A large manufacturer of radio-controlled cars and boats needs a standard-size, waterproof, metal-gear digital servo for steering. It buys 50,000 a year and reopens the price every year, so the design must leave no cost that its drivers would not notice. The servo goes into chassis that are already tooled: the opening, screw pattern, horn and receiver plug are fixed. It works in rain, mud and spray. Drivers jam the steering against kerbs, so short stalls are normal. It need not hold position with the power off.

The maker runs die casting, stamping, CNC turning and milling, hardening, moulding of plastics and rubber, electronics assembly, and gear cutting down to module 0.3. It grinds bores from 3 mm up and buys catalogue motors, bearings, sensors, seals and fasteners.

| Need | Target or limit |
|---|---|
| Stall torque at 6 V | 15 kg cm (1.47 N m) |
| Steady torque | 0.49 N m |
| Travel | 180°, with end stops |
| Speed at 6 V, unloaded | 60° in 0.22 s or less |
| Supply | 4.8 to 6 V, 3 A peak |
| Free play at the output | 1° or less |
| Protection | IP66 |
| Mass with lead | 65 g or less |
| Panel opening | 41 × 20.5 mm |
| Mounting holes | four of 4.2 mm on 49 × 10 mm |
| Depth behind panel face | 29 mm or less |
| Height above panel face | 21 mm or less |
| Horn | 25-tooth spline, 5.9 mm across, 3.5 mm long; M3 screw; link 20 to 25 mm from the axis |
| Lead | 220 mm or more, three-way plug at 2.54 mm |
| Price ex works | 11 US dollars |

# The design

## What a jammed steering arm does

Stall sets the strength. 1.47 N m on a 20 mm horn is 73.5 N at the link, acting at the tip of the spline. The 0.49 N m steady load is a third of stall, so it sets heat, not strength.

The opening is 20.5 mm wide. With walls of about 1.4 mm, some 17.6 mm is left inside. That caps the motor and the last gear.

A brushed motor of 17 × 18 mm fits. It gives 0.008 N m at stall, draws 2.3 A and turns at 15,000 rpm. A brushless motor would last longer, but its drive and price do not fit 11 dollars.

## 292:1 in a 41 mm box

Speed allows at most 15,000 / 45.5 rpm = 330:1. Torque needs 1.47 / 0.008 = 184:1 before friction. I take 51/9 × 49/11 × 35/10 × 33/10 = 292:1.

| Choice | Taken | Rejected, and why |
|---|---|---|
| Stages | four | Three: the last wheel is capped at 33 teeth of module 0.5, or 3.3:1. The other two would need about 8.9:1 each, and 80 teeth of module 0.3 are 24 mm across. |
| Axes | gears share two lines beside the output | One axis each: centres of 9 + 9 + 9 + 10.75 mm plus the end gears' radii make 48 mm. |
| Output wheel | below the third wheel | Above it: the third wheel has to pass over the second, so the output wheel would start about 7 mm higher and the spline would end more than 21 mm above the panel. |
| Case | glass-filled nylon, about 14 g | Aluminium: twice the density adds about 14 g and takes 58 g to 72 g. It also costs more. |
| Angle sensor | sealed potentiometer | Magnetic sensor: no wear, but a dearer part for the same steering. |
| Seams | O-ring round a spigot | Flat gasket: its squashed thickness would enter the gears' 0.2 to 0.25 mm end play. |

The output is at x = 10 from the case's middle, the middle pin at −0.75, and the motor and far pin at −9.75. The motor pinion drives the first wheel under a hood on the deck. The far pin stands on that hood, directly above the motor, and the second wheel is a cup that hangs over it.

## Teeth at stall

Root stress is force / (face × module) × a form factor of about 3. Torques allow 0.89 efficiency a stage.

| Wheel | Torque, N m | Force, N | Face × module, mm | Root, MPa |
|---|---|---|---|---|
| First | 0.04 | 5.3 | 0.8 × 0.3 | 66 |
| Second | 0.16 | 22 | 1.2 × 0.3 | 180 |
| Third | 0.50 | 71 | 2.1 × 0.4 | 255 |
| Output | 1.47 | 178 | 4.5 × 0.5 | 240 |

Brass C360 yields at about 310 MPa, so every wheel can be brass, which cuts fast and serves the price. There is little to spare: an output wheel of 3.4 mm face would reach 314 MPa. Repeated loads tire brass from about 140 MPa, so how many stalls the roots outlast has to be worked out before release. Sintered wheels lose strength to their pores, so I hob them from bar.

The pinions on the pins turn 3.3 to 4.5 times for each turn of the wheels they drive. They are hardened stainless 420. The last two stages have a 25° pressure angle, for thicker roots.

The teeth of these three pinions are turned down at one end and pressed into toothed holes in their wheels, so torque passes through teeth and not through friction.

## Holding the output shaft straight

The output mesh pushes with 178.2 / cos 25° = 196.6 N. The bearings' middles are 8.9 mm apart, and the wheel lies 2.5 mm above the lower one.

- Lower bearing: 196.6 × 6.4 / 8.9 = 141 N. A 20 mm horn can add 73.5 × 6.75 / 8.9 = 56 N, which makes 197 N.
- Upper bearing: 55 N from the mesh and up to 129 N from the horn, 184 N together.

Two 6 × 10 × 2.5 mm ball bearings, rated 218 N static, take this. The lower one is pressed into the gear and stands on a hollow post of the deck. The potentiometer's shaft comes up through that post into a slot in the gear. At its foot the post sees 197 N × 2.25 mm, about 20 MPa. The cover slips over the upper bearing with 0.01 mm nominal play; if the corrected mould keeps that, closing the case presses nothing through its balls.

A 2.02 mm dowel in the output wheel meets two lugs in the top cover 5° past each end of travel. At stall it carries 1.47 / 0.0059 = 249 N. Together with the mesh force that puts about 190 N on each bearing, still within the rating.

## Keeping water out

- Seams: 0.9 mm cord in a 0.64 mm gap, 29% squeeze. It acts sideways and does not push the case open.
- Shaft: 1.0 mm cord between the 5.1 mm neck and a 6.75 mm room, 17% squeeze.
- Screws: 0.6 mm cord in a 0.46 mm recess under each washer head, 23% squeeze.
- Lead: a rubber grommet, flush with the end wall and 3.2 mm above the underside, so that the case can be tilted into the panel lead first.

Lugs on the deck's spigot reach past the seal and locate the top cover within 0.02 to 0.03 mm a side.

## Pieces and how they are made

| Piece | Material | Process | What it asks of the shape |
|---|---|---|---|
| Middle case, top cover | PA6-GF30 | injection moulding | 0.5° draft; no side slides |
| Bottom cover | PA6-GF30 | injection moulding | one slide, for the lead's port |
| Output gear | brass C360 | turned, milled, hobbed, spline shaped | a neck below the spline |
| Three wheels | brass C360 | turned, broached, hobbed | through holes for the broach |
| Three pinions | stainless 420 | turned, reamed, hobbed, hardened, stub ground | 2.03 mm bores, too small for our grinder |
| Motor pinion | brass C360 | turned, hobbed, bore broached | plain through bore |
| Three pin bushes | brass C360 | turned, knurled, reamed | both ends alike |
| Grommet | NBR | moulded | flange inside, barb outside |
| Control board | FR4 | etched, placed, reflowed | notches clear two screws |
| Label | PET | die cut | flat |

At 50,000 a year the moulds pay for themselves, and each moulding replaces a good deal of machining. Bought in are the motor, potentiometer, bearings, hardened pins, O-rings, screws and the 250 mm lead with its plug.

## Wires, assembly and repair

The board lies beside the motor, held between posts of the bottom cover and ribs of the middle case. Two wires go to the motor and three to the potentiometer. The latter lie folded, so the board can be drawn out.

1. Press three pinions into their wheels, the fourth onto the motor's shaft, the dowel and lower bearing into the output gear, and the bushes into deck and cover.
2. Slide the first gear sideways under the hood, drop it into its well and push the middle pin through.
3. Glue in the motor from below; screw in the potentiometer.
4. Thread the lead through the bottom cover, solder the wires and push in the board.
5. Centre the potentiometer. Fit the far pin, second gear, output gear and third gear, with grease.
6. Add the upper bearing and seals, then both covers, and drive four long screws from below. The label goes on last.

The same four screws open the servo for repair, but the glued motor stays with its case.

## Check against the brief

| Target | Verdict |
|---|---|
| 1.47 N m at stall | To be tested. 0.008 × 291.55 = 2.33 N m, so each stage must reach 0.89. That needs a PTFE grease with friction of about 0.12, and leaves no margin for seal drag or volts lost in lead and bridge, so a motor with more stall torque has to be found. |
| 0.49 N m steady | Strength met: 255 / 3 = 85 MPa at the worst root, under brass's 140 MPa; motor temperature to be tested. |
| 180° with stops | Travel met; stops at about ±95°. Whether the lugs bear 249 N and the motor's momentum has to be worked out. |
| 60° in 0.22 s | To be tested. At the motor's full 15,000 rpm it is 51 rpm, 0.19 s, before friction, seal drag and the time to start and stop; a miss calls for a faster motor. |
| 4.8 to 6 V, 3 A peak | Open: the motor takes 2.3 A at stall. A sudden reversal at full speed would draw nearly twice that, so the controller's program, still to be written, must first short the motor through its bridge, which takes nothing from the receiver, and reverse the drive only below a fifth of full speed: 2.3 × 1.2 = 2.8 A, before the motor's spread. How much this slows a reversal has to be tested. The bridge's upper gates need drivers: the controller's 3.3 V cannot switch them properly at 6 V. |
| Play of 1° | To be tested; estimated 0.85°, much of it from the pinions' bores on their pins. |
| IP66 | To be tested. |
| 65 g | To be weighed; estimated 58 g without the lead, whose three cores add about 3 g. |
| 41 × 20.5 mm opening | To be tested. At nominal size it passes, 40.6 × 20.4 mm, but 0.05 mm a side in width is little for moulding tolerance and for nylon that swells in water. The case must become narrower at the lower seam, the widest place that passes through the opening. |
| Mounting holes | Met: four of 4.2 mm on 49 × 10 mm. |
| Depth 29 mm, height 21 mm | Met: 26 mm and 19 mm. |
| Spline and M3 thread | Met: 25 teeth, 5.9 mm across, 3.5 mm long; M3. |
| Link at 20 to 25 mm | Met at 1.47 N m, 197 N against 218 N, if the link is no higher than the spline's tip, which the buyer has to confirm; a 15 mm horn would put about 227 N on the upper bearing, over its rating, so the data sheet must forbid a link nearer than 20 mm. |
| Lead | Met: 250 mm, at least 230 mm of it outside the case, with a three-way plug at 2.54 mm. |
| 11 dollars | Not costed; parts, moulds and cutting times have to be priced. Brass wheels, moulded case, brushed motor and potentiometer serve it. |

Weak spots still open:

- There is no clutch. A hard blow from a kerb can load teeth and bearings beyond the stall figures. I have to ask the buyer whether a servo saver protects the steering; if not, a clutch is needed. Repeated stalls bed in the brass flanks and add play, for which 0.15° is left; closer pinion bores would win some back. Once a stall has lasted 2 s, the controller's program must cut the current to a third, that of the steady load; the motor's temperature test has to confirm the 2 s.
- The gear seats must hold a 0.04 mm zone, tighter than mouldings normally come. The moulds' core pins have to be corrected after first shots.
- The far pin's foot sits directly in plastic. Its creep above the warm motor has to be worked out; too much calls for a brass bush.

design.py (build123d, millimetres) builds the pieces and their assembly, and ends with product, the parts list, where each made piece names the folder of its shop programs. Its other words: bodies: what moves as one, the first standing still; joins: how the copies of a body hold; joints: a tree, each at 0 in the pose drawn; couples: gears, screws, belts and cables; cables: drawn only; order: each copy with the way it comes from, and how far; show: about six seconds of the product at work; yearly: how many are made in a year; spec: the ratings, loads, sizes and flows of such a product; drives: what moves each axis; tolerances: datums, sizes and fits that matter, by piece. Part 1 of 2:

FILE: design.py
"""Standard-size waterproof digital servo with metal gears: 15 kg cm, 180 degrees, 6 V."""
import math
from collections import namedtuple

from build123d import *


# ---- Case: the three mouldings share one origin, in the middle of the underside
CASE_L, CASE_W, CASE_R = 40.6, 20.4, 1.5
WAIST_R, Z_FLARE = 2.3, 7.4  # the middle case's corners are rounder, and flare out to the lower seam
WALL, INSIDE_R = 1.3, 0.4
DRAFT, SHUT_OFF = 0.5, 3
Z_LOW_SEAM, Z_TOP_SEAM, Z_SHOULDER, Z_PAD = 5.2, 26.0, 37.5, 39.5
SHOULDER_CHAMFER, SEAM_CHAMFER = 0.8, 0.2
FOOT_CHAMFER = 0.3
PAD_X, PAD_W, PAD_R, PAD_CHAMFER, CROWN_D = -14.0, 19.0, 1.0, 0.9, 19.8
BULGE_X, BULGE_D, Z_BULGE, BULGE_CHAMFER = -11.4, 11.0, 39.1, 0.8
STEP_D, Z_STEP, BOSS_D, Z_BOSS, BOSS_R = 13.0, 40.2, 11.4, 41.5, 0.3
PIP_X, PIP_D, PIP_H = -1.4, 3.6, 0.3
LABEL_X, LABEL_L, LABEL_W, LABEL_R, LABEL_T = -7.9, 10.2, 16.8, 0.5, 0.1
LABEL_STEP_X, LABEL_STEP = -2.6, 0.15

# ---- Ears: standard servo mount, four holes on 49 x 10 for an opening of 41 x 20.5
EAR_SPAN, EAR_W, EAR_T, EAR_R = 54.8, 17.6, 2.5, 1.3
HOLE_PITCH_X, HOLE_PITCH_Y, EAR_HOLE_D, EAR_SLOT_W, EAR_SLOT_R = 49.0, 10.0, 4.2, 2.4, 0.4
EAR_RIB_W, EAR_RIB_H, EAR_ROOT_R, EAR_EDGE_R = 1.2, 1.2, 0.4, 0.25

# ---- Seams: an O-ring lies round each spigot in a rebate, and lugs on the spigot locate the joint beyond it
SPIGOT_L, SPIGOT_W, SPIGOT_R, SPIGOT_H, SPIGOT_PLAY = 37.8, 17.6, 1.0, 1.1, 0.04
SEAL_CORD, SEAL_GAP, REBATE_H, SEAL_LEAD = 0.9, 0.64, 1.25, 0.2
LIP_T, LUG_H = 0.85, 1.0
Lugs = namedtuple("Lugs", "length thickness along across")
DECK_LUGS, LIP_LUGS = Lugs(3.5, 1.2, (-13.5, 13.5), 3.2), Lugs(2.0, LIP_T, (-3.0, 8.0), 5.2)  # those on the deck carry the gears' reaction
LEAD_IN = 0.3
Z_DECK = Z_TOP_SEAM + SPIGOT_H
Z_LIP = Z_LOW_SEAM + SPIGOT_H

# ---- Gear train, 292 : 1
# The last two stages have 25-degree teeth, which are thicker at the root, and there the steel pinion gives the backlash.
Gear = namedtuple("Gear", "module teeth angle shift backlash")
MOTOR_PINION, WHEEL_1 = Gear(0.3, 9, 20, 0.4, 0.0), Gear(0.3, 51, 20, -0.4, 0.06)
PINION_1, WHEEL_2 = Gear(0.3, 11, 20, 0.35, 0.02), Gear(0.3, 49, 20, -0.35, 0.04)
PINION_2, WHEEL_3 = Gear(0.4, 10, 25, 0.1, 0.04), Gear(0.4, 35, 25, -0.1, 0.0)
PINION_3, OUTPUT_WHEEL = Gear(0.5, 10, 25, 0.25, 0.02), Gear(0.5, 33, 25, -0.25, 0.0)
STAGES = [(MOTOR_PINION, WHEEL_1), (PINION_1, WHEEL_2), (PINION_2, WHEEL_3), (PINION_3, OUTPUT_WHEEL)]
RATIOS = [wheel.teeth / pinion.teeth for pinion, wheel in STAGES]
CENTRES = [wheel.module * (pinion.teeth + wheel.teeth) / 2 for pinion, wheel in STAGES]
X_OUT = 10.0
X_MID = X_OUT - CENTRES[3]
X_FAR = X_MID - CENTRES[2]
X_MOTOR = X_MID - CENTRES[0]
WHEEL_1_B, WHEEL_2_B, WHEEL_3_B, OUTPUT_B, MOTOR_PINION_L = 0.8, 1.2, 2.1, 4.5, 2.8
Z_WHEEL_1, Z_WHEEL_2, Z_OUTPUT_WHEEL, Z_MOTOR_PINION = 26.75, 28.0, 29.6, 26.0
END_PLAY, MID_PLAY, OUT_PLAY = 0.05, 0.25, 0.2  # under each gear; in all on the middle pin; on the output
PINION_1_L, PINION_2_L, PINION_3_L = 2.8, 4.0, 7.05
THRUST_D, THRUST_H = 3.2, 0.3  # the first pinion ends in a thrust boss, so its teeth stay under the output wheel
STUB_1_D, STUB_2_D, STUB_3_D = 3.5, 4.2, 5.4  # the pinions' teeth, turned down, key them into their wheels
STUB_GRIP, REGISTER_GRIP, REGISTER_H, REGISTER_LEAD = 0.04, 0.01, 0.4, 0.2
CUP_D, CUP_BORE, CUP_H, CUP_TOP = 10.6, 8.5, 6.15, 1.5  # wheel 2 is a cup over the deck's hood
Z_PINION_2 = Z_WHEEL_2 + CUP_H - CUP_TOP
Z_PINION_3 = Z_WHEEL_1 + PINION_1_L + END_PLAY
Z_WHEEL_3 = Z_PINION_3 + PINION_3_L - WHEEL_3_B
EDGE = 0.1

# ---- Pins (2 h6) and bushes
PIN_D, MID_PIN_L, FAR_PIN_L, STOP_PIN_L, PIN_RELIEF = 2.0, 13.0, 8.0, 5.0, 0.2
GEAR_BORE, BORE_LEAD = 2.03, 0.15  # too small to grind, so reamed with room for what air-hardening moves it
FAR_PIN_SEAT = 1.98
BUSH_D, BUSH_BORE, BUSH_L, BUSH_GRIP, BUSH_BOSS_D, BUSH_PROUD = 4.0, 2.01, 1.6, 0.04, 6.4, 0.1  # the bushes are knurled outside, then reamed
Z_LOW_BUSH = Z_WHEEL_1 - END_PLAY - BUSH_L
Z_TOP_BUSH = Z_LOW_BUSH + BUSH_L + PINION_1_L + PINION_3_L + MID_PLAY
Z_FAR_PIN = Z_TOP_BUSH + BUSH_L - PIN_RELIEF - FAR_PIN_L
SEAT_POSITION, SEAT_DEPTH, TURNED_LENGTH = 0.04, 0.04, 0.02  # tolerances: across a seat's zone, and plus or minus on each height

# ---- Output gear: 25T servo spline, 5.9 across, with an M3 horn thread
SPLINE_TEETH, SPLINE_D, SPLINE_ROOT_D, SPLINE_LAND, Z_SPLINE_TOP = 25, 5.9, 5.3, 0.15, 45.0
SPLINE_CHAMFER = 0.25
HORN_THREAD, HORN_PITCH, HORN_THREAD_L, HORN_DRILL_L, HORN_CSK = 3.0, 0.5, 6.0, 7.5, 3.5
Bearing = namedtuple("Bearing", "bore outside width ring")
BEARING = Bearing(6, 10, 2.5, 0.55)  # MR106 above and below, static rating 218 N
Z_LOW_BEARING, Z_TOP_BEARING = 28.1, 37.0
JOURNAL_D, COLLAR_D, NECK_D, HUB_D = 5.99, 6.5, 5.1, 12.0
LOW_SEAT_D, RELIEF_D, RELIEF_H = 9.99, 8.5, 0.3
SLOT_W, SLOT_L, SLOT_H = 2.0, 4.4, 2.5  # takes the potentiometer's blade
STOP_RADIUS, STOP_HOLE, STOP_PIN_D, STOP_DEPTH = 5.9, 2.0, 2.02, 2.8  # an oversize dowel, pressed to the bottom of its reamed hole
Z_STOP_PIN = Z_OUTPUT_WHEEL + OUTPUT_B - STOP_DEPTH
TRAVEL, OVERTRAVEL = 90, 5  # degrees each way from neutral
SHAFT_CORD, SHAFT_SEAL_ROOM_D, SHAFT_SEAL_ROOM_H, SHAFT_HOLE_D = 1.0, 6.75, 1.3, 6.2

# ---- Inside the top cover
Z_CEILING, Z_VAULT, VAULT_W = Z_SHOULDER - WALL, Z_PAD - WALL, 15.4
TOP_SEAT_D, TOP_BOSS_D, TOP_RELIEF_D, TOP_RELIEF_H = 10.01, 12.6, 8.6, 0.15  # the cover slips over the upper bearing
Z_ROOF = Z_TOP_BEARING + BEARING.width + OUT_PLAY
GEAR_ROOM_D = 17.64
Z_STOP, STOP_LUG_W, STOP_LUG_R = 34.6, 3.2, 4.9
RIB_T = 1.1

# ---- Middle case and what it holds
MOTOR_D, MOTOR_L, MOTOR_R, MOTOR_SHAFT_D, MOTOR_PINION_BORE = 17.0, 18.0, 0.6, 1.5, 1.48
PILOT_D, PILOT_H, PILOT_PLAY = 5.0, 1.2, 0.05  # front boss of motor and potentiometer
MOTOR_TAIL_D, MOTOR_TAIL_H, MOTOR_TAG_Y, MOTOR_TAG_L = 6.0, 1.4, 5.6, 2.6
Z_SEAT = 24.6  # underside of the deck
DECK_T, DECK_FRAME, SEAT_D = 1.5, 1.1, 8.4
HOOD_D, HOOD_BORE, HOOD_CUT, Z_HOOD_ROOF, Z_HOOD = 7.8, 4.9, 0.9, 29.2, 30.4
WELL_D, Z_WELL = 16.0, Z_LOW_BUSH + BUSH_L - BUSH_PROUD  # gear 1 lies in a well, which centres it for its pin
POST_D, POST_SHOULDER_D, POST_BORE, BUTTRESS_L, Z_BUTTRESS = 5.98, 6.8, 3.2, 7.5, 27.7
GATE_X, GATE_Y, GATE_D, GATE_H = 7.2, 5.6, 2.5, 0.2  # the dimple where the deck is gated
Z_CRADLE, CRADLE_X, CRADLE_PLAY = 11.5, 5.4, 0.05
POT_W, POT_H, POT_R, POT_SHAFT_D, POT_BLADE_T, POT_PLAY, POT_WALL_H = 11.0, 5.0, 1.0, 3.0, 1.99, 0.05, 3.0
POT_TAG_PITCH, POT_TAG_L = 2.0, 2.0
Z_POT = Z_SEAT - POT_H
POT_SCREW_X, POT_SCREW_L, POT_SCREW_HEAD_D, POT_BOSS_D = 2.65, 5.0, 5.5, 4.2
POT_NIP = 0.1  # the boss stops short, so the screw's washer bears on the potentiometer

# ---- Case screws, thread-forming 1.8 x 30, tightened to 0.06 N m; each washer head bears round the recess of its O-ring
SCREW_PITCH_X, SCREW_PITCH_Y = 35.0, 14.8
SCREW_D, SCREW_L, SCREW_HEAD_D, SCREW_HEAD_H, SCREW_WASHER_D, SCREW_POINT = 1.8, 30.0, 3.4, 1.5, 4.0, 1.4
SCREW_PILOT_D, SCREW_CLEAR_D, SCREW_BORE_D, SCREW_BOSS_D, Z_SCREW = 1.5, 2.0, 4.2, 4.2, 2.6
SCREW_CORD, SCREW_SEAL_BORE, SCREW_SEAL_D, SCREW_SEAL_H = 0.6, 1.7, 3.2, 0.46
SCREW_PLACES = [(i * SCREW_PITCH_X / 2, j * SCREW_PITCH_Y / 2) for i in (-1, 1) for j in (-1, 1)]

# ---- Bottom cover
FLOOR_T, FOOT_BOSS_D, FOOT_HOLE_D = 1.5, 6.2, 1.9  # a close hole backs the screw's O-ring, and leaves wall at the lip
BACKING_R, BACKING_W = 5.2, 6.0

# ---- Control board, with its origin under the output axis
BOARD_X0, BOARD_X1, BOARD_W, BOARD_T, BOARD_R, Z_BOARD = -10.1, 8.7, 17.0, 1.0, 0.6, 12.0
BOARD_NOTCH_X, BOARD_NOTCH_Y = 5.7, 5.5
BOARD_GRIP_X, BOARD_GRIP_Y, BOARD_POST_L, BOARD_PLAY = (2.5, 12.2), 7.6, 2.0, 0.2
WIRE_HOLE_D, POT_HOLE_D = 0.9, 0.7
LEAD_HOLES = [(3.9, k * 2.0) for k in (-1, 0, 1)]  # ground, supply, signal
MOTOR_HOLES = [(-8.6, side * MOTOR_TAG_Y) for side in (-1, 1)]
POT_HOLES = [(7.2, k * POT_TAG_PITCH) for k in (-1, 0, 1)]

# ---- Lead, grommet and plug (JR type, three ways at 2.54)
CORE_D, Z_LEAD = 1.3, 3.2  # the lead leaves low, by a flush grommet, so that the case tilts into its opening
PORT_W, PORT_H, MOUTH_W, MOUTH_L = 5.4, 2.4, 6.2, 0.7
PORT_L = (CASE_L - SPIGOT_L) / 2 + LIP_T
FLANGE_T, FLANGE_LAP, GROMMET_SQUEEZE, CORE_HOLE_D = 0.8, 0.8, 0.1, 1.15
RUN_X, RUN_Y, Z_RUN, SAG_X, SAG = 33.0, 3.4, 5.0, 85.0, 1.6
PLUG_L, PLUG_W, PLUG_T, PLUG_KEY, PLUG_PITCH = 14.0, 7.9, 2.7, 0.6, 2.54
LOOP_X, LOOP_R, PLUG_X = 148.0, 17.0, 156.0


def pitch_d(gear):
    return gear.module * gear.teeth


def base_d(gear):
    return pitch_d(gear) * math.cos(math.radians(gear.angle))


def tip_d(gear):
    return gear.module * (gear.teeth + 2 + 2 * gear.shift)


def root_d(gear):
    return gear.module * (gear.teeth - 2.5 + 2 * gear.shift)


def polar(radius, angle):
    return radius * math.cos(angle), radius * math.sin(angle)


def half_tooth(gear, radius):
    """Half the angle that an involute tooth spans at this radius."""
    involute = lambda a: math.tan(a) - a
    angle, base = math.radians(gear.angle), base_d(gear) / 2
    thickness = gear.module * (math.pi / 2 + 2 * gear.shift * math.tan(angle)) - gear.backlash
    return thickness / pitch_d(gear) + involute(angle) - involute(math.acos(min(base / radius, 1)))


def flank(gear, tip):
    """Root, foot, middle and tip of one flank, as (radius, angle from the tooth's middle); under the base circle it is radial."""
    root = root_d(gear) / 2
    foot = max(root, base_d(gear) / 2)
    return [(r, half_tooth(gear, r)) for r in sorted({root, foot, (foot + tip / 2) / 2, tip / 2})]


def teeth_face(gear):
    """A spur gear's section, with a tooth on +X."""
    side, step = flank(gear, tip_d(gear)), 2 * math.pi / gear.teeth
    (root, at_root), (top, at_top) = side[0], side[-1]
    with BuildLine() as tooth:
        for hand in (-1, 1):
            points = [polar(r, hand * half) for r, half in side]
            ThreePointArc(*points[-3:])
            if len(points) > 3:
                Line(*points[:2])
        ThreePointArc(polar(top, -at_top), polar(top, 0), polar(top, at_top))
        ThreePointArc(polar(root, at_root), polar(root, step / 2), polar(root, step - at_root))
    return Face(Wire([edge.rotate(Axis.Z, 360 * k / gear.teeth) for k in range(gear.teeth) for edge in tooth.edges()]))


def socket_points(pinion, stub_d):
    """Corners of the toothed hole that takes a pinion's stub, tight on its tips."""
    side = flank(pinion, stub_d - STUB_GRIP)
    tooth = [(r, -half) for r, half in side] + side[::-1]
    return [polar(r, 2 * math.pi * k / pinion.teeth + half) for k in range(pinion.teeth) for r, half in tooth]


def spline_points():
    """Corners of the output's serration."""
    step, land = 2 * math.pi / SPLINE_TEETH, SPLINE_LAND / SPLINE_D
    tooth = [(SPLINE_ROOT_D, (land - step) / 2), (SPLINE_D, -land), (SPLINE_D, land), (SPLINE_ROOT_D, (step - land) / 2)]
    return [polar(d / 2, k * step + angle) for k in range(SPLINE_TEETH) for d, angle in tooth]


def socket_pilot(pinion):
    """The stock drill that goes ahead of the broach."""
    return math.floor(root_d(pinion) * 20 - 0.5) / 20


def cone(d, angle=118):
    """Length of a drill's point."""
    return d / 2 / math.tan(math.radians(angle / 2))


def disc(d, z0, z1, x=0.0, y=0.0, taper=0.0, mode=Mode.ADD):
    """A round boss or hole, d across at z0, that narrows by its taper toward z1."""
    with BuildSketch(Plane.XY.offset(z0)) as section:
        with Locations((x, y)):
            Circle(d / 2)
    extrude(section.sketch, z1 - z0, taper=taper, mode=mode)


def turned(profile, x=0.0, y=0.0, mode=Mode.ADD):
    """Revolves a profile of (diameter, z) about an upright axis."""
    with BuildSketch(Plane(origin=(x, y, 0), x_dir=(1, 0, 0), z_dir=(0, -1, 0))) as section:
        with BuildLine():
            Polyline([(d / 2, z) for d, z in profile], close=True)
        make_face()
    revolve(section.sketch, Axis((x, y, 0), (0, 0, 1)), mode=mode)


def seat(d, mouth, floor, x=0.0, y=0.0, lead=LEAD_IN):
    """A blind round seat with a lead-in at its mouth."""
    way = math.copysign(lead, floor - mouth)
    turned([(0, mouth), (d + 2 * lead, mouth), (d, mouth + way), (d, floor), (0, floor)], x, y, Mode.SUBTRACT)


def bore(d, length):
    """A through bore with a lead-in at each end."""
    mouth = d + 2 * BORE_LEAD
    turned([(0, 0), (mouth, 0), (d, BORE_LEAD), (d, length - BORE_LEAD), (mouth, length), (0, length)], mode=Mode.SUBTRACT)


def spigot_face(z, grow=0.0):
    with BuildSketch(Plane.XY.offset(z)) as section:
        RectangleRounded(SPIGOT_L + 2 * grow, SPIGOT_W + 2 * grow, SPIGOT_R + grow)
    return section.sketch


def rebate(z):
    """The O-ring's room above a seam, with a lead-in."""
    with BuildPart(mode=Mode.PRIVATE) as room:
        extrude(spigot_face(z, SEAL_GAP), REBATE_H)
        fillet(room.edges().group_by(Axis.Z)[-1], SEAL_CORD / 2)
        extrude(spigot_face(z, SEAL_GAP + SEAL_LEAD), SEAL_LEAD, taper=45)
        extrude(spigot_face(z), REBATE_H, mode=Mode.SUBTRACT)
    add(room.part, mode=Mode.SUBTRACT)


def lugs(z, size):
    """Two lugs on each side of a spigot's top, with a lead-in."""
    with BuildPart(mode=Mode.PRIVATE) as part:
        with BuildSketch(Plane.XY.offset(z - EDGE)):
            with Locations(*[(x, 0) for x in size.along]), GridLocations(0, SPIGOT_W - size.thickness, 1, 2):
                Rectangle(size.length, size.thickness)
            with GridLocations(SPIGOT_L - size.thickness, 2 * size.across, 2, 2):
                Rectangle(size.thickness, size.length)
        extrude(amount=EDGE + LUG_H)
        chamfer(part.edges().group_by(Axis.Z)[-1], LEAD_IN)
    add(part.part)


def pad_face(z, x0, width, radius):
    """Square at the motor end, and round about the output."""
    with BuildSketch(Plane.XY.offset(z)) as section:
        with BuildLine():
            Polyline((X_OUT, width / 2), (x0, width / 2), (x0, -width / 2), (X_OUT, -width / 2))
            ThreePointArc((X_OUT, -width / 2), (X_OUT + width / 2, 0), (X_OUT, width / 2))
        make_face()
        fillet(section.vertices().group_by(Axis.X)[0], radius)
    return section.sketch


def corner_bosses(z, d):
    """Four screw bosses, each joined fully to its corner."""
    with BuildSketch(Plane.XY.offset(z)) as section:
        with GridLocations(SCREW_PITCH_X + d, SCREW_PITCH_Y + d, 2, 2):
            RectangleRounded(2 * d, 2 * d, d / 2)
        RectangleRounded(CASE_L - WALL, CASE_W - WALL, SPIGOT_R, mode=Mode.INTERSECT)
    return section.sketch


def port_face(x, width, grow=0.0):
    """The lead's way through the bottom cover's end wall, about the lead's middle."""
    with BuildSketch(Plane.YZ.offset(x)) as section:
        SlotOverall(width + 2 * grow, PORT_H + 2 * grow)
    return section.sketch


def ribbon_face(x):
    """The lead's three joined cores, a little under size."""
    with BuildSketch(Plane.YZ.offset(x)) as section:
        with GridLocations(CORE_D, 0, 3, 1):
            Circle(CORE_HOLE_D / 2)
        Rectangle(2 * CORE_D, CORE_D / 3)
    return section.sketch


def at_height(shapes, z):
    return shapes.filter_by(lambda s: abs(s.bounding_box().min.Z - z) < 1e-4 and abs(s.bounding_box().max.Z - z) < 1e-4)


def make_top_cover():
    z_ear, x_wall = Z_TOP_SEAM + EAR_T, CASE_L / 2 - EAR_ROOT_R - EDGE
    with BuildPart() as cover:
        with BuildSketch(Plane.XY.offset(Z_TOP_SEAM)):
            RectangleRounded(CASE_L, CASE_W, CASE_R)
        extrude(amount=Z_SHOULDER - Z_TOP_SEAM, taper=DRAFT)
        chamfer(at_height(cover.edges(), Z_SHOULDER), SHOULDER_CHAMFER)

        # Label pad, the bulge round the far pin, and the stepped boss
        z_foot = Z_SHOULDER - SHOULDER_CHAMFER
        extrude(pad_face(z_foot, PAD_X, PAD_W, PAD_R), Z_PAD - z_foot, taper=DRAFT)
        chamfer(at_height(cover.edges(), Z_PAD), PAD_CHAMFER)
        turned([(0, z_foot), (CROWN_D, z_foot), (CROWN_D - EDGE, Z_PAD - PAD_CHAMFER), (CROWN_D - EDGE - 2 * PAD_CHAMFER, Z_PAD), (0, Z_PAD)], X_OUT)
        turned([(0, Z_SHOULDER), (BULGE_D, Z_SHOULDER), (BULGE_D, Z_BULGE - BULGE_CHAMFER), (BULGE_D - 2 * BULGE_CHAMFER, Z_BULGE), (0, Z_BULGE)], BULGE_X)
        disc(STEP_D, Z_PAD, Z_STEP, X_OUT, taper=DRAFT)
        fillet(at_height(cover.edges(), Z_STEP), BOSS_R)
        disc(BOSS_D, Z_STEP, Z_BOSS, X_OUT, taper=DRAFT)
        fillet(at_height(cover.edges(), Z_BOSS), BOSS_R)
        disc(PIP_D, Z_PAD, Z_PAD + PIP_H, PIP_X, taper=DRAFT)
        with Locations((LABEL_STEP_X, 0, Z_PAD - LABEL_STEP)):
            Box(CASE_L, CASE_W, LABEL_STEP + PIP_H, align=(Align.MAX, Align.CENTER, Align.MIN), mode=Mode.SUBTRACT)

        # Ears, with keyhole slots and a rib each
        with BuildSketch(Plane.XY.offset(Z_TOP_SEAM)) as ears:
            RectangleRounded(EAR_SPAN, EAR_W, EAR_R)
            with GridLocations(HOLE_PITCH_X, HOLE_PITCH_Y, 2, 2):
                Circle(EAR_HOLE_D / 2, mode=Mode.SUBTRACT)
            with GridLocations(EAR_SPAN, HOLE_PITCH_Y, 2, 2):
                Rectangle(EAR_SPAN - HOLE_PITCH_X, EAR_SLOT_W, mode=Mode.SUBTRACT)
            fillet(ears.vertices().filter_by(lambda v: abs(v.X) > HOLE_PITCH_X / 2 and abs(abs(abs(v.Y) - HOLE_PITCH_Y / 2) - EAR_SLOT_W / 2) < 1e-4), EAR_SLOT_R)
        extrude(amount=EAR_T)
        fillet(at_height(cover.edges(), z_ear).filter_by(lambda e: abs(e.center().X) > CASE_L / 2), EAR_EDGE_R)
        fillet(at_height(cover.edges(), z_ear).filter_by(Axis.Y).filter_by(lambda e: abs(e.center().X) < CASE_L / 2), EAR_ROOT_R)
        with BuildSketch(Plane.XZ):
            with BuildLine():
                Polyline((-EAR_SPAN / 2 + EAR_SLOT_R, z_ear), (EAR_SPAN / 2 - EAR_SLOT_R, z_ear), (x_wall, z_ear + EAR_RIB_H), (-x_wall, z_ear + EAR_RIB_H), close=True)
            make_face()
        extrude(amount=EAR_RIB_W / 2, both=True)

        # Gear room, seal rebate and screw bosses
        extrude(spigot_face(Z_TOP_SEAM, SPIGOT_PLAY), Z_CEILING - Z_TOP_SEAM, taper=DRAFT, mode=Mode.SUBTRACT)
        fillet(at_height(cover.edges(), Z_CEILING), INSIDE_R)
        extrude(corner_bosses(Z_CEILING, SCREW_BOSS_D), Z_DECK - Z_CEILING, taper=DRAFT)
        rebate(Z_TOP_SEAM)
        disc(GEAR_ROOM_D, Z_DECK, Z_CEILING, X_OUT, taper=DRAFT, mode=Mode.SUBTRACT)
        extrude(pad_face(Z_CEILING, PAD_X + WALL, VAULT_W, PAD_R), Z_VAULT - Z_CEILING, taper=DRAFT, mode=Mode.SUBTRACT)
        for x, y in SCREW_PLACES:
            seat(SCREW_PILOT_D, Z_DECK, Z_SCREW + SCREW_L + 1, x, y)

        # Bosses for the bearing and the bushes, tied by a spine
        with BuildSketch(Plane.XY.offset(Z_VAULT)):
            with Locations((X_OUT, 0)):
                Circle(TOP_BOSS_D / 2)
            with Locations((X_MID, 0), (X_FAR, 0)):
                Circle(BUSH_BOSS_D / 2)
                Rectangle(RIB_T, VAULT_W + WALL)
            with Locations(((X_OUT + X_FAR) / 2, 0)):
                Rectangle(X_OUT - X_FAR, RIB_T)
        extrude(amount=Z_TOP_BEARING - Z_VAULT)
        for x in (X_MID, X_FAR):
            disc(BUSH_BOSS_D, Z_TOP_BEARING, Z_TOP_BUSH + BUSH_PROUD, x)

        # Lugs that the stop pin meets
        for side in (1, -1):
            with BuildSketch(Plane(origin=(X_OUT, 0, Z_VAULT)).rotated((0, 0, side * (TRAVEL + OVERTRAVEL)))):
                with Locations((STOP_LUG_R, side * (PIN_D + STOP_LUG_W) / 2)):
                    Rectangle(CASE_W / 2 - WALL / 2 - STOP_LUG_R, STOP_LUG_W, align=(Align.MIN, Align.CENTER))
            extrude(amount=Z_STOP - Z_VAULT)

        # Seats
        seat(TOP_SEAT_D, Z_TOP_BEARING, Z_ROOF, X_OUT)
        disc(TOP_SEAT_D + 2 * LEAD_IN, Z_STOP, Z_TOP_BEARING, X_OUT, mode=Mode.SUBTRACT)
        disc(TOP_RELIEF_D, Z_ROOF, Z_ROOF + TOP_RELIEF_H, X_OUT, mode=Mode.SUBTRACT)
        seat(SHAFT_SEAL_ROOM_D, Z_ROOF + TOP_RELIEF_H, Z_ROOF + SHAFT_SEAL_ROOM_H, X_OUT, lead=SEAL_LEAD)
        disc(SHAFT_HOLE_D, Z_ROOF, Z_BOSS, X_OUT, mode=Mode.SUBTRACT)
        for x in (X_MID, X_FAR):
            seat(BUSH_D - BUSH_GRIP, Z_TOP_BUSH + BUSH_PROUD, Z_TOP_BUSH + BUSH_L, x)
    return cover.part


def make_middle_case():
    z_pocket = Z_DECK - DECK_T
    z_pilot = Z_SEAT + PILOT_H + EDGE
    z_post = Z_LOW_BEARING + BEARING.width - EDGE
    z_thrust = Z_PINION_2 - END_PLAY
    with BuildPart() as case:
        for z, radius in ((Z_LOW_SEAM, CASE_R), (Z_FLARE, WAIST_R)):
            lean = (z - Z_LOW_SEAM) * math.tan(math.radians(DRAFT))
            with BuildSketch(Plane.XY.offset(z)):
                RectangleRounded(CASE_L - 2 * lean, CASE_W - 2 * lean, radius)
        loft(ruled=True)
        extrude(case.faces().sort_by(Axis.Z)[-1], Z_TOP_SEAM - Z_FLARE, taper=DRAFT)
        chamfer(at_height(case.edges(), Z_TOP_SEAM), SEAM_CHAMFER)

        # The deck is the top cover's spigot
        extrude(spigot_face(Z_TOP_SEAM), SPIGOT_H)
        chamfer(at_height(case.edges(), Z_DECK), EDGE)
        lugs(Z_DECK, DECK_LUGS)

        # Bay, seal rebate and the coring under the deck
        extrude(spigot_face(Z_LOW_SEAM, SPIGOT_PLAY), Z_SEAT - Z_LOW_SEAM, taper=DRAFT, mode=Mode.SUBTRACT)
        fillet(at_height(case.edges(), Z_SEAT), INSIDE_R)
        rebate(Z_LOW_SEAM)
        with BuildSketch(Plane.XY.offset(Z_SEAT)):
            RectangleRounded(SPIGOT_L - 2 * DECK_FRAME, SPIGOT_W - 2 * DECK_FRAME, SPIGOT_R)
            with Locations((X_MOTOR, 0)):
                Circle(SEAT_D / 2, mode=Mode.SUBTRACT)
                Rectangle(RIB_T, CASE_W, mode=Mode.SUBTRACT)
            with Locations((X_MOTOR + CRADLE_X, 0)):
                Rectangle(CASE_L, CASE_W, align=(Align.MIN, Align.CENTER), mode=Mode.SUBTRACT)
            Rectangle(CASE_L, RIB_T, mode=Mode.SUBTRACT)
            with Locations(*SCREW_PLACES):
                Circle(SCREW_BOSS_D / 2, mode=Mode.SUBTRACT)
        extrude(amount=z_pocket - Z_SEAT, mode=Mode.SUBTRACT)

        # Motor cradle
        with BuildSketch(Plane(origin=(X_MOTOR, 0, Z_SEAT))):
            Circle(MOTOR_D / 2 + CRADLE_PLAY + RIB_T)
            with Locations((CRADLE_X, 0)):
                Rectangle(CASE_L, CASE_L, align=(Align.MAX, Align.CENTER), mode=Mode.SUBTRACT)
                Rectangle(RIB_T, CASE_W - WALL, align=(Align.MIN, Align.CENTER))
            Circle(MOTOR_D / 2 + CRADLE_PLAY, mode=Mode.SUBTRACT)
        extrude(amount=Z_CRADLE - Z_SEAT, taper=DRAFT)

        # Keyed pocket and screw boss for the potentiometer, and ribs that keep the board on its posts
        with BuildSketch(Plane(origin=(X_OUT, 0, Z_SEAT))):
            with GridLocations(0, POT_W + 2 * POT_PLAY + RIB_T, 1, 2):
                Rectangle(POT_W / 3, RIB_T)
        extrude(amount=-POT_WALL_H, taper=DRAFT)
        with BuildSketch(Plane.XY.offset(Z_SEAT)):
            with Locations((POT_SCREW_X, 0)):
                Circle(POT_BOSS_D / 2)
                Rectangle(POT_SCREW_X - X_MID, RIB_T, align=(Align.MAX, Align.CENTER))
            with Locations((X_OUT, 0)):
                Rectangle(POT_W + 2 * POT_PLAY, POT_W, mode=Mode.SUBTRACT)
        extrude(amount=POT_NIP - POT_H, taper=DRAFT)
        seat(SCREW_PILOT_D, Z_POT + POT_NIP, Z_POT + POT_SCREW_L + 0.6, POT_SCREW_X)
        with BuildSketch(Plane.XY.offset(Z_SEAT)):
            with Locations(*[(x, side * (BOARD_GRIP_Y + RIB_T - EDGE)) for x in BOARD_GRIP_X for side in (1, -1)]):
                Rectangle(RIB_T, 2 * RIB_T)
        extrude(amount=Z_BOARD + BOARD_T + BOARD_PLAY - Z_SEAT, taper=DRAFT)

        # Gear 1's well, and the gate's dimple
        disc(WELL_D, Z_WELL, Z_DECK, X_MID, mode=Mode.SUBTRACT)
        turned([(0, Z_DECK), (GATE_D, Z_DECK), (GATE_D, Z_DECK - GATE_H), (0, Z_DECK - GATE_H - cone(GATE_D))], GATE_X, GATE_Y, Mode.SUBTRACT)

        # Hood over the motor pinion: open toward gear 1, it carries the far pin
        with BuildSketch(Plane(origin=(X_MOTOR, 0, Z_DECK))):
            Circle(HOOD_D / 2)
            with Locations((HOOD_CUT, 0)):
                Rectangle(HOOD_D, HOOD_D, align=(Align.MIN, Align.CENTER), mode=Mode.SUBTRACT)
        extrude(amount=Z_HOOD - Z_DECK, taper=DRAFT)
        disc(HOOD_BORE, z_pilot, z_thrust, X_MOTOR, taper=SHUT_OFF)
        disc(HOOD_BORE, z_pilot, Z_HOOD_ROOF, X_MOTOR, taper=SHUT_OFF, mode=Mode.SUBTRACT)
        seat(FAR_PIN_SEAT, z_thrust, Z_FAR_PIN, X_FAR)

        # Hollow post for the lower bearing, with a flat that lets gear 1 past, and buttressed away from it
        turned([(0, Z_DECK), (POST_SHOULDER_D, Z_DECK), (POST_SHOULDER_D, Z_LOW_BEARING), (POST_D, Z_LOW_BEARING), (POST_D, z_post - LEAD_IN), (POST_D - 2 * LEAD_IN, z_post), (0, z_post)], X_OUT)
        with Locations((X_MID + WELL_D / 2 + END_PLAY, 0, Z_DECK)):
            Box(POST_D, POST_SHOULDER_D, z_post - Z_DECK, align=(Align.MAX, Align.CENTER, Align.MIN), mode=Mode.SUBTRACT)
        with BuildSketch(Plane(origin=(X_OUT, 0, Z_DECK))):
            Rectangle(RIB_T, 2 * BUTTRESS_L)
            Rectangle(BUTTRESS_L, RIB_T, align=(Align.MIN, Align.CENTER))
        extrude(amount=Z_BUTTRESS - Z_DECK, taper=DRAFT)
        disc(POST_BORE + EDGE, Z_SEAT, z_post, X_OUT, taper=DRAFT, mode=Mode.SUBTRACT)

        # Seats and screw holes
        for x in (X_MOTOR, X_OUT):
            seat(PILOT_D + PILOT_PLAY, Z_SEAT, z_pilot, x)
        seat(BUSH_D - BUSH_GRIP, Z_WELL, Z_LOW_BUSH, X_MID)
        for x, y in SCREW_PLACES:
            mouth = SCREW_CLEAR_D + 2 * SEAL_LEAD
            turned([(0, Z_SEAT - INSIDE_R), (mouth, Z_SEAT - INSIDE_R), (mouth, Z_SEAT), (SCREW_CLEAR_D, Z_SEAT + SEAL_LEAD), (SCREW_CLEAR_D, Z_DECK), (0, Z_DECK)], x, y, Mode.SUBTRACT)
    return case.part


def make_bottom_cover():
    with BuildPart() as cover:
        with BuildSketch(Plane.XY.offset(Z_LOW_SEAM)):
            RectangleRounded(CASE_L, CASE_W, CASE_R)
        extrude(amount=-Z_LOW_SEAM, taper=DRAFT)
        chamfer(at_height(cover.edges(), 0), FOOT_CHAMFER)
        chamfer(at_height(cover.edges(), Z_LOW_SEAM), SEAM_CHAMFER)

        # Spigot lip and tray
        extrude(spigot_face(Z_LOW_SEAM), SPIGOT_H)
        chamfer(at_height(cover.edges(), Z_LIP), EDGE)
        with BuildSketch(Plane.XY.offset(Z_LIP)):
            Rectangle(SPIGOT_L - 2 * LIP_T, SPIGOT_W - 2 * LIP_T)
            add(corner_bosses(0, FOOT_BOSS_D), mode=Mode.SUBTRACT)
        extrude(amount=FLOOR_T - Z_LIP, taper=DRAFT, mode=Mode.SUBTRACT)
        fillet(at_height(cover.edges(), FLOOR_T), INSIDE_R)
        lugs(Z_LIP, LIP_LUGS)

        # Two arcs back the motor, and four posts hold the board up
        with BuildSketch(Plane(origin=(X_MOTOR, 0, FLOOR_T))):
            Circle(BACKING_R + RIB_T)
            Circle(BACKING_R, mode=Mode.SUBTRACT)
            Rectangle(MOTOR_D, BACKING_W, mode=Mode.INTERSECT)
        extrude(amount=Z_LIP - FLOOR_T, taper=DRAFT)
        with BuildSketch(Plane.XY.offset(FLOOR_T)):
            with Locations(*[(x, side * (BOARD_GRIP_Y + RIB_T / 2 - EDGE)) for x in BOARD_GRIP_X for side in (1, -1)]):
                Rectangle(BOARD_POST_L, RIB_T + 2 * EDGE)
        extrude(amount=Z_BOARD - FLOOR_T, taper=DRAFT)

        # The lead's port, wider at its mouth for the grommet's barb
        for width, depth in ((PORT_W, PORT_L + EDGE), (MOUTH_W, MOUTH_L)):
            extrude(port_face(CASE_L / 2, width).moved(Location((0, 0, Z_LEAD))), -depth, mode=Mode.SUBTRACT)

        # Counterbores, each with a recess for its O-ring
        z_recess = Z_SCREW + SCREW_SEAL_H
        for x, y in SCREW_PLACES:
            turned([(0, 0), (SCREW_BORE_D, 0), (SCREW_BORE_D, Z_SCREW), (SCREW_SEAL_D, Z_SCREW), (SCREW_SEAL_D, z_recess), (FOOT_HOLE_D, z_recess), (FOOT_HOLE_D, Z_LIP), (0, Z_LIP)], x, y, Mode.SUBTRACT)
    return cover.part


def make_label():
    with BuildPart() as label:
        with BuildSketch():
            RectangleRounded(LABEL_L, LABEL_W, LABEL_R)
        extrude(amount=LABEL_T)
    return label.part


# Levels of the output gear, from the end of its hub
OUT_WHEEL_0 = Z_OUTPUT_WHEEL - Z_LOW_BEARING
OUT_WHEEL_1 = OUT_WHEEL_0 + OUTPUT_B
OUT_COLLAR = Z_TOP_BEARING - Z_LOW_BEARING
OUT_NECK = OUT_COLLAR + BEARING.width + LEAD_IN
OUT_SPLINE = Z_BOSS - Z_LOW_BEARING
OUT_TOP = Z_SPLINE_TOP - Z_LOW_BEARING
OUT_SLOT = BEARING.width + RELIEF_H


def make_output_gear():
    tap_drill = HORN_THREAD - HORN_PITCH
    with BuildPart() as gear:
        turned([(0, 0), (HUB_D - 2 * LEAD_IN, 0), (HUB_D, LEAD_IN), (HUB_D, OUT_WHEEL_0), (COLLAR_D, OUT_WHEEL_1), (COLLAR_D, OUT_COLLAR), (JOURNAL_D, OUT_COLLAR),
                (JOURNAL_D, OUT_NECK - LEAD_IN), (JOURNAL_D - 2 * LEAD_IN, OUT_NECK), (NECK_D, OUT_NECK), (NECK_D, OUT_SPLINE), (0, OUT_SPLINE)])
        extrude(teeth_face(OUTPUT_WHEEL).moved(Location((0, 0, OUT_WHEEL_0))), OUTPUT_B)
        with BuildSketch(Plane.XY.offset(OUT_SPLINE)):
            Polygon(*spline_points(), align=None)
        extrude(amount=OUT_TOP - OUT_SPLINE)
        turned([(SPLINE_D - 2 * SPLINE_CHAMFER, OUT_TOP), (SPLINE_D + 2 * EDGE, OUT_TOP - SPLINE_CHAMFER - EDGE), (SPLINE_D + 2 * EDGE, OUT_TOP)], mode=Mode.SUBTRACT)

        # Horn thread
        z_thread, z_drill = OUT_TOP - HORN_THREAD_L, OUT_TOP - HORN_DRILL_L
        turned([(0, OUT_TOP), (HORN_CSK, OUT_TOP), (HORN_THREAD, OUT_TOP - (HORN_CSK - HORN_THREAD) / 2), (HORN_THREAD, z_thread), (tap_drill, z_thread), (tap_drill, z_drill),
                (0, z_drill - cone(tap_drill))], mode=Mode.SUBTRACT)

        # Lower bearing's seat, the potentiometer's slot and the stop pin's hole
        seat(LOW_SEAT_D, 0, BEARING.width)
        disc(RELIEF_D, BEARING.width, OUT_SLOT, mode=Mode.SUBTRACT)
        with BuildSketch(Plane.XY.offset(OUT_SLOT)):
            SlotOverall(SLOT_L, SLOT_W)
        extrude(amount=SLOT_H, mode=Mode.SUBTRACT)
        chamfer(at_height(gear.faces(), OUT_SLOT)[0].inner_wires()[0].edges(), LEAD_IN)
        z_pin = OUT_WHEEL_1 - STOP_DEPTH
        turned([(0, OUT_WHEEL_1), (STOP_HOLE + 2 * BORE_LEAD, OUT_WHEEL_1), (STOP_HOLE, OUT_WHEEL_1 - BORE_LEAD), (STOP_HOLE, z_pin + BORE_LEAD), (0, z_pin + BORE_LEAD - cone(STOP_HOLE))],
               STOP_RADIUS, mode=Mode.SUBTRACT)
    return gear.part


def socket(pinion, stub_d, z0, z1):
    """The toothed hole for a pinion's stub, under a round register that starts and centres it."""
    seat(stub_d - REGISTER_GRIP, z1, z1 - REGISTER_H, lead=REGISTER_LEAD)
    with BuildSketch(Plane.XY.offset(z0)) as section:
        Polygon(*socket_points(pinion, stub_d), align=None)
    extrude(section.sketch, z1 - z0, mode=Mode.SUBTRACT)


def make_wheel_1():
    with BuildPart() as wheel:
        extrude(teeth_face(WHEEL_1), WHEEL_1_B)
        socket(PINION_1, STUB_1_D, 0, WHEEL_1_B)
    return wheel.part


def make_wheel_2():
    with BuildPart() as wheel:
        extrude(teeth_face(WHEEL_2), WHEEL_2_B)
        disc(CUP_D, WHEEL_2_B, CUP_H)
        chamfer(at_height(wheel.edges(), CUP_H), LEAD_IN)
        disc(CUP_BORE, 0, CUP_H - CUP_TOP, mode=Mode.SUBTRACT)
        socket(PINION_2, STUB_2_D, CUP_H - CUP_TOP, CUP_H)
    return wheel.part


def make_wheel_3():
    with BuildPart() as wheel:
        extrude(teeth_face(WHEEL_3), WHEEL_3_B)
        socket(PINION_3, STUB_3_D, 0, WHEEL_3_B)
    return wheel.part


def stub_pinion(gear, length, stub_d, stub_l):
    """A pinion with its stub on z = 0."""
    outside = tip_d(gear) + 1
    with BuildPart() as pinion:
        extrude(teeth_face(gear), length)
        turned([(stub_d - 2 * EDGE, 0), (outside, 0), (outside, stub_l), (stub_d, stub_l), (stub_d, EDGE)], mode=Mode.SUBTRACT)
        bore(GEAR_BORE, length)
    return pinion.part


def make_pinion_1():
    outside = tip_d(PINION_1) + 1
    with BuildPart() as pinion:
        add(stub_pinion(PINION_1, PINION_1_L, STUB_1_D, WHEEL_1_B))
        turned([(THRUST_D, PINION_1_L), (THRUST_D, PINION_1_L - THRUST_H), (outside, PINION_1_L - THRUST_H), (outside, PINION_1_L)], mode=Mode.SUBTRACT)
    return pinion.part


def make_pinion_2():
    return stub_pinion(PINION_2, PINION_2_L, STUB_2_D, CUP_TOP)


def make_pinion_3():
    return stub_pinion(PINION_3, PINION_3_L, STUB_3_D, WHEEL_3_B)


def make_motor_pinion():
    """A flat anvil presses it on until the shaft's end meets the anvil."""
    with BuildPart() as pinion:
        extrude(teeth_face(MOTOR_PINION), MOTOR_PINION_L)
        bore(MOTOR_PINION_BORE, MOTOR_PINION_L)
    return pinion.part


def make_pin_bush():
    with BuildPart() as bush:
        disc(BUSH_D, 0, BUSH_L)
        chamfer(bush.edges().filter_by(GeomType.CIRCLE), EDGE)
        bore(BUSH_BORE, BUSH_L)
    return bush.part


def make_grommet():
    """Its origin lies on the lead's middle, in the end wall's outer face."""
    with BuildPart() as grommet:
        extrude(port_face(0, PORT_W, GROMMET_SQUEEZE), -PORT_L)
        extrude(port_face(0, MOUTH_W, GROMMET_SQUEEZE), -MOUTH_L)
        with BuildSketch(Plane.YZ.offset(-PORT_L)):
            with Locations((0, -PORT_H / 2 - 2 * GROMMET_SQUEEZE)):
                RectangleRounded(PORT_W + 2 * FLANGE_LAP, PORT_H + FLANGE_LAP + 2 * GROMMET_SQUEEZE, FLANGE_LAP, align=(Align.CENTER, Align.MIN))
        extrude(amount=-FLANGE_T)
        extrude(ribbon_face(0), -PORT_L - FLANGE_T, mode=Mode.SUBTRACT)
    return grommet.part


def board_corners():
    y, x, n = BOARD_W / 2, BOARD_NOTCH_X, BOARD_NOTCH_Y
    return [(BOARD_X0, -y), (x, -y), (x, -n), (BOARD_X1, -n), (BOARD_X1, n), (x, n), (x, y), (BOARD_X0, y)]


def make_control_board():
    with BuildPart() as board:
        with BuildSketch() as outline:
            Polygon(*board_corners(), align=None)
            fillet(outline.vertices(), BOARD_R)
            with Locations(*LEAD_HOLES, *MOTOR_HOLES):
                Circle(WIRE_HOLE_D / 2, mode=Mode.SUBTRACT)
            with Locations(*POT_HOLES):
                Circle(POT_HOLE_D / 2, mode=Mode.SUBTRACT)
        extrude(amount=BOARD_T)
    return board.part


# ---- Bought parts


def make_motor():
    with BuildPart() as motor:
        disc(MOTOR_D, -MOTOR_L, 0)
        fillet(at_height(motor.edges(), 0), MOTOR_R)
        disc(PILOT_D, 0, PILOT_H)
        disc(MOTOR_TAIL_D, -MOTOR_L - MOTOR_TAIL_H, -MOTOR_L)
        with BuildSketch(Plane.XY.offset(-MOTOR_L)):
            with GridLocations(0, 2 * MOTOR_TAG_Y, 1, 2):
                Rectangle(1.6, 0.3)  # solder tags
        extrude(amount=-MOTOR_TAG_L)
        disc(MOTOR_SHAFT_D + END_PLAY, -MOTOR_L, PILOT_H, mode=Mode.SUBTRACT)
    return motor.part


def make_motor_rotor():
    with BuildPart() as rotor:
        disc(MOTOR_SHAFT_D, END_PLAY - MOTOR_L, Z_MOTOR_PINION + MOTOR_PINION_L - Z_SEAT)
        chamfer(rotor.edges().sort_by(Axis.Z)[-1], LEAD_IN)
    return rotor.part


def make_potentiometer():
    with BuildPart() as pot:
        with BuildSketch():
            RectangleRounded(POT_W, POT_W, POT_R)
        extrude(amount=-POT_H)
        disc(PILOT_D, 0, PILOT_H)
        with BuildSketch(Plane.XY.offset(-POT_H / 2)):
            with Locations(*[(POT_W / 2, y) for _, y in POT_HOLES]):
                Rectangle(POT_TAG_L, 0.9, align=(Align.MIN, Align.CENTER))  # solder tags
        extrude(amount=-0.3)
        disc(POT_SHAFT_D + END_PLAY, 1 - POT_H, PILOT_H, mode=Mode.SUBTRACT)
    return pot.part


def make_potentiometer_shaft():
    z_blade = Z_LOW_BEARING + OUT_SLOT - Z_SEAT - LEAD_IN
    with BuildPart() as shaft:
        disc(POT_SHAFT_D, 1 - POT_H + END_PLAY, z_blade)
        with BuildSketch(Plane.XY.offset(z_blade)):
            Circle(POT_SHAFT_D / 2)
            Rectangle(POT_SHAFT_D, POT_BLADE_T, mode=Mode.INTERSECT)
        extrude(amount=SLOT_H - LEAD_IN)
        chamfer(shaft.edges().group_by(Axis.Z)[-1], LEAD_IN)
    return shaft.part


def ring(inside, outside, width):
    with BuildPart() as part:
        disc(outside, 0, width)
        disc(inside, 0, width, mode=Mode.SUBTRACT)
        chamfer(part.edges().filter_by(GeomType.CIRCLE), EDGE)
    return part.part


def inner_ring():
    return ring(BEARING.bore, BEARING.bore + 2 * BEARING.ring, BEARING.width)


def outer_ring():
    """Drawn with the balls and their cage."""
    inside, outside, back = BEARING.bore + 2 * BEARING.ring + END_PLAY, BEARING.outside - BEARING.ring, 0.4
    with BuildPart() as part:
        add(ring(BEARING.outside - 2 * BEARING.ring, BEARING.outside, BEARING.width))
        turned([(inside, back), (outside, back), (outside, BEARING.width - back), (inside, BEARING.width - back)])
    return part.part


def make_upper_bearing_inner():
    return inner_ring()


def make_upper_bearing_outer():
    return outer_ring()


def make_lower_bearing_inner():
    return inner_ring()


def make_lower_bearing_outer():
    return outer_ring()


def dowel(length, d=PIN_D):
    with BuildPart() as pin:
        disc(d, 0, length)
        chamfer(pin.edges().filter_by(GeomType.CIRCLE), LEAD_IN)
    return pin.part


def make_middle_pin():
    return dowel(MID_PIN_L)


def make_far_pin():
    return dowel(FAR_PIN_L)


def make_stop_pin():
    return dowel(STOP_PIN_L, STOP_PIN_D)


def tapping_screw(length, head_d):
    with BuildPart() as screw:
        turned([(0, -length), (0.4, -length), (SCREW_D, SCREW_POINT - length), (SCREW_D, 0), (head_d, 0), (head_d, 0.5), (SCREW_HEAD_D, 0.8), (2.4, SCREW_HEAD_H), (0, SCREW_HEAD_H)])
        with BuildSketch(Plane.XY.offset(SCREW_HEAD_H)):
            Rectangle(SCREW_D, 0.5)  # cross recess
            Rectangle(0.5, SCREW_D)
        extrude(amount=-1.0, mode=Mode.SUBTRACT)
    return screw.part


def make_case_screw():
    return tapping_screw(SCREW_L, SCREW_WASHER_D)


def make_potentiometer_screw():
    return tapping_screw(POT_SCREW_L, POT_SCREW_HEAD_D)


def make_case_seal():
    """An O-ring as it lies, stretched round a spigot."""
    with BuildPart() as seal:
        path = spigot_face(0, SEAL_GAP / 2).wire()
        with BuildSketch(Plane(origin=path @ 0, z_dir=path % 0)):
            Circle(SEAL_CORD / 2)
        sweep(path=path)
    return seal.part


def o_ring(middle_d, cord):
    with BuildPart() as seal:
        Torus(middle_d / 2, cord / 2)
    return seal.part


def make_shaft_seal():
    return o_ring((NECK_D + SHAFT_SEAL_ROOM_D) / 2, SHAFT_CORD)


def make_screw_seal():
    return o_ring(SCREW_SEAL_BORE + SCREW_CORD, SCREW_CORD)


def make_plug():
    """Its origin lies on the floor, at the end where the cores go in."""
    with BuildPart() as plug:
        with BuildSketch(Plane.YZ) as section:
            Rectangle(PLUG_W, PLUG_T, align=(Align.CENTER, Align.MIN))
            chamfer(section.vertices().group_by(Axis.Y)[-1], PLUG_KEY)
        extrude(amount=-PLUG_L)
        with Locations((0, 0, PLUG_T / 2)):
            with GridLocations(2 * PLUG_L, PLUG_PITCH, 1, 3):
                Box(PLUG_L / 3, 1.6, 1.6, mode=Mode.SUBTRACT)  # cores' mouths
        with Locations((-PLUG_L, 0, PLUG_T / 2)):
            with GridLocations(0, PLUG_PITCH, 1, 3):
                Box(PLUG_L, 0.9, 0.9, mode=Mode.SUBTRACT)  # sockets
        with Locations((-PLUG_L * 0.7, 0, PLUG_T)):
            with GridLocations(0, PLUG_PITCH, 1, 3):
                Box(3.0, 1.3, 0.8, mode=Mode.SUBTRACT)  # latch windows
    return plug.part

if __name__ == "__main__":
    bush, case_seal, screw, screw_seal = make_pin_bush(), make_case_seal(), make_case_screw(), make_screw_seal()
    assembly = Compound(children=[
        Location((0, 0, 0)) * make_middle_case(),  # Middle case-1
        Location((0, 0, 0)) * make_top_cover(),  # Top cover-1
        Location((0, 0, 0)) * make_bottom_cover(),  # Bottom cover-1
        Location((LABEL_X, 0, Z_PAD - LABEL_STEP)) * make_label(),  # Label-1
        Location((X_OUT, 0, Z_LOW_BEARING)) * make_output_gear(),  # Output gear-1
        Location((X_OUT + STOP_RADIUS, 0, Z_STOP_PIN)) * make_stop_pin(),  # Stop pin-1
        Location((X_OUT, 0, Z_TOP_BEARING)) * make_upper_bearing_inner(),  # Upper bearing inner-1
        Location((X_OUT, 0, Z_TOP_BEARING)) * make_upper_bearing_outer(),  # Upper bearing outer-1
        Location((X_OUT, 0, Z_LOW_BEARING)) * make_lower_bearing_inner(),  # Lower bearing inner-1
        Location((X_OUT, 0, Z_LOW_BEARING)) * make_lower_bearing_outer(),  # Lower bearing outer-1
        Location((X_MID, 0, Z_WHEEL_1)) * make_wheel_1(),  # First wheel-1
        Location((X_MID, 0, Z_WHEEL_1)) * make_pinion_1(),  # First pinion-1
        Location((X_FAR, 0, Z_WHEEL_2)) * make_wheel_2(),  # Second wheel-1
        Location((X_FAR, 0, Z_PINION_2)) * make_pinion_2(),  # Second pinion-1
        Location((X_MID, 0, Z_WHEEL_3 + WHEEL_3_B), (180, 0, 0)) * make_wheel_3(),  # Third wheel-1
        Location((X_MID, 0, Z_PINION_3 + PINION_3_L), (180, 0, 0)) * make_pinion_3(),  # Third pinion-1
        Location((X_MID, 0, Z_LOW_BUSH)) * make_middle_pin(),  # Middle pin-1
        Location((X_FAR, 0, Z_FAR_PIN)) * make_far_pin(),  # Far pin-1
        *[Location((x, 0, z)) * bush for x, z in ((X_MID, Z_LOW_BUSH), (X_MID, Z_TOP_BUSH), (X_FAR, Z_TOP_BUSH))],  # Pin bush
        Location((X_MOTOR, 0, Z_SEAT)) * make_motor(),  # Motor-1
        Location((X_MOTOR, 0, Z_SEAT)) * make_motor_rotor(),  # Motor rotor-1
        Location((X_MOTOR, 0, Z_MOTOR_PINION)) * make_motor_pinion(),  # Motor pinion-1
        Location((X_OUT, 0, Z_SEAT)) * make_potentiometer(),  # Potentiometer-1
        Location((X_OUT, 0, Z_SEAT)) * make_potentiometer_shaft(),  # Potentiometer shaft-1
        Location((POT_SCREW_X, 0, Z_POT), (180, 0, 0)) * make_potentiometer_screw(),  # Potentiometer screw-1
        Location((X_OUT, 0, Z_BOARD)) * make_control_board(),  # Control board-1
        Location((CASE_L / 2, 0, Z_LEAD)) * make_grommet(),  # Grommet-1
        *[Location((0, 0, z + REBATE_H / 2)) * case_seal for z in (Z_TOP_SEAM, Z_LOW_SEAM)],  # Case seal
        Location((X_OUT, 0, Z_ROOF + (TOP_RELIEF_H + SHAFT_SEAL_ROOM_H) / 2)) * make_shaft_seal(),  # Shaft seal-1
        *[Location((x, y, Z_SCREW + SCREW_SEAL_H / 2)) * screw_seal for x, y in SCREW_PLACES],  # Screw seal
        *[Location((x, y, Z_SCREW), (180, 0, 0)) * screw for x, y in SCREW_PLACES],  # Case screw
        Location((PLUG_X, 0, 0), (0, 0, 180)) * make_plug(),  # Plug-1
    ])

MOTOR = "brushed DC motor 17 x 18, 6 V, 15000 rpm, stall 0.008 N m at 2.3 A"
POT = "sealed servo potentiometer 11 mm, 5k linear, 220 deg, flatted shaft"
MR106 = "ball bearing MR106, 6 x 10 x 2.5"
BLACK = "#34363a plastic"
STALL_TORQUE = 1.47  # N m: the motor's 0.008 through the train, at about 0.89 a stage
MOTOR_RPM = 15000
CORNERS = range(1, len(SCREW_PLACES) + 1)
UP, DOWN, ALONG, BACK = [0, 0, 1], [0, 0, -1], [1, 0, 0], [-1, 0, 0]


def axle(name, body, x, z):
    return {"name": name, "type": "hinge", "on": "case", "moves": body, "at": [x, 0, z], "axis": UP}


def wire(d, finish, *way):
    return {"d": d, "finish": finish, "through": [["case", list(point), direction] for point, direction in way]}


def lead_core(k):
    """One of the lead's three cores, from its hole in the board to its socket in the plug."""
    x, y = LEAD_HOLES[k + 1]
    side, bend = k * CORE_D, 3 * CORE_D
    return wire(CORE_D, "#2c2d31 rubber",
                ((X_OUT + x, y, Z_BOARD), DOWN), ((X_OUT + x, side, Z_LEAD + bend), DOWN), ((X_OUT + x + bend, side, Z_LEAD), ALONG), ((CASE_L / 2, side, Z_LEAD), ALONG),
                ((RUN_X, side + RUN_Y, Z_RUN), ALONG), ((SAG_X, side + RUN_Y, Z_RUN - SAG), ALONG), ((LOOP_X, side + RUN_Y, Z_RUN), ALONG),
                ((LOOP_X + LOOP_R + side, -LOOP_R, Z_LEAD), [0, -1, 0]), ((LOOP_X, -2 * LOOP_R - side, PLUG_T / 2), BACK),
                ((LOOP_X - LOOP_R - side, -LOOP_R, PLUG_T / 2), [0, 1, 0]), ((LOOP_X, side, PLUG_T / 2), ALONG),
                ((PLUG_X, k * PLUG_PITCH, PLUG_T / 2), ALONG), ((PLUG_X + 2, k * PLUG_PITCH, PLUG_T / 2), ALONG))


def motor_wire(k, finish):
    x, y = MOTOR_HOLES[k]
    z = Z_SEAT - MOTOR_L - MOTOR_TAG_L + 0.5
    return wire(1.0, finish, ((X_MOTOR + 0.8, y, z), ALONG), ((X_OUT + x - 4, y, z), ALONG), ((X_OUT + x, y, z + 4), UP), ((X_OUT + x, y, Z_BOARD), UP))


def pot_wire(k, finish):
    """It lies folded under the potentiometer, so that the board can come out of the case."""
    x, y = X_OUT + POT_HOLES[k][0], POT_HOLES[k][1]
    bend, fold, z = 1.9, 6.0, Z_BOARD + BOARD_T
    return wire(0.6, finish, ((x, y, Z_SEAT - POT_H / 2 - 0.3), DOWN), ((x, y, z + 4 * bend), DOWN), ((x - bend, y, z + 3 * bend), BACK), ((x - fold, y, z + 3 * bend), BACK),
                ((x - fold - bend, y, z + 2 * bend), DOWN), ((x - fold, y, z + bend), ALONG), ((x - bend, y, z + bend), ALONG), ((x, y, z), DOWN))


def seats(*places):
    return [{"at": [x, 0, z], "position": SEAT_POSITION} for x, z in places]


def levels(band, *points):
    return [{"at": list(point), "place": band} for point in points]


def length_held(length):
    """From end face to end face of a bush or pinion."""
    radius = PIN_D / 2 + LEAD_IN
    return {"datums": [[radius, 0, 0], [0, 0, length / 2]], "features": levels(TURNED_LENGTH, (radius, 0, length))}


product = {
    "name": "Waterproof digital hobby servo, standard size, metal gears, 15 kg cm",
    "yearly": 50000,
    "pieces": {
        "Middle case": {"folder": "middle_case", "material": "PA6-GF30", "finish": BLACK},
        "Top cover": {"folder": "top_cover", "material": "PA6-GF30", "finish": BLACK},
        "Bottom cover": {"folder": "bottom_cover", "material": "PA6-GF30", "finish": BLACK},
        "Label": {"folder": "label", "material": "PET", "finish": BLACK},
        "Output gear": {"folder": "output_gear", "material": "brass C360", "finish": "brass"},
        "First wheel": {"folder": "wheel_1", "material": "brass C360", "finish": "brass"},
        "Second wheel": {"folder": "wheel_2", "material": "brass C360", "finish": "brass"},
        "Third wheel": {"folder": "wheel_3", "material": "brass C360", "finish": "brass"},
        "First pinion": {"folder": "pinion_1", "material": "stainless steel 420", "finish": "steel"},
        "Second pinion": {"folder": "pinion_2", "material": "stainless steel 420", "finish": "steel"},
        "Third pinion": {"folder": "pinion_3", "material": "stainless steel 420", "finish": "steel"},
        "Motor pinion": {"folder": "motor_pinion", "material": "brass C360", "finish": "brass"},
        "Pin bush": {"folder": "pin_bush", "material": "brass C360", "finish": "brass"},
        "Grommet": {"folder": "grommet", "material": "rubber NBR", "finish": "black rubber"},
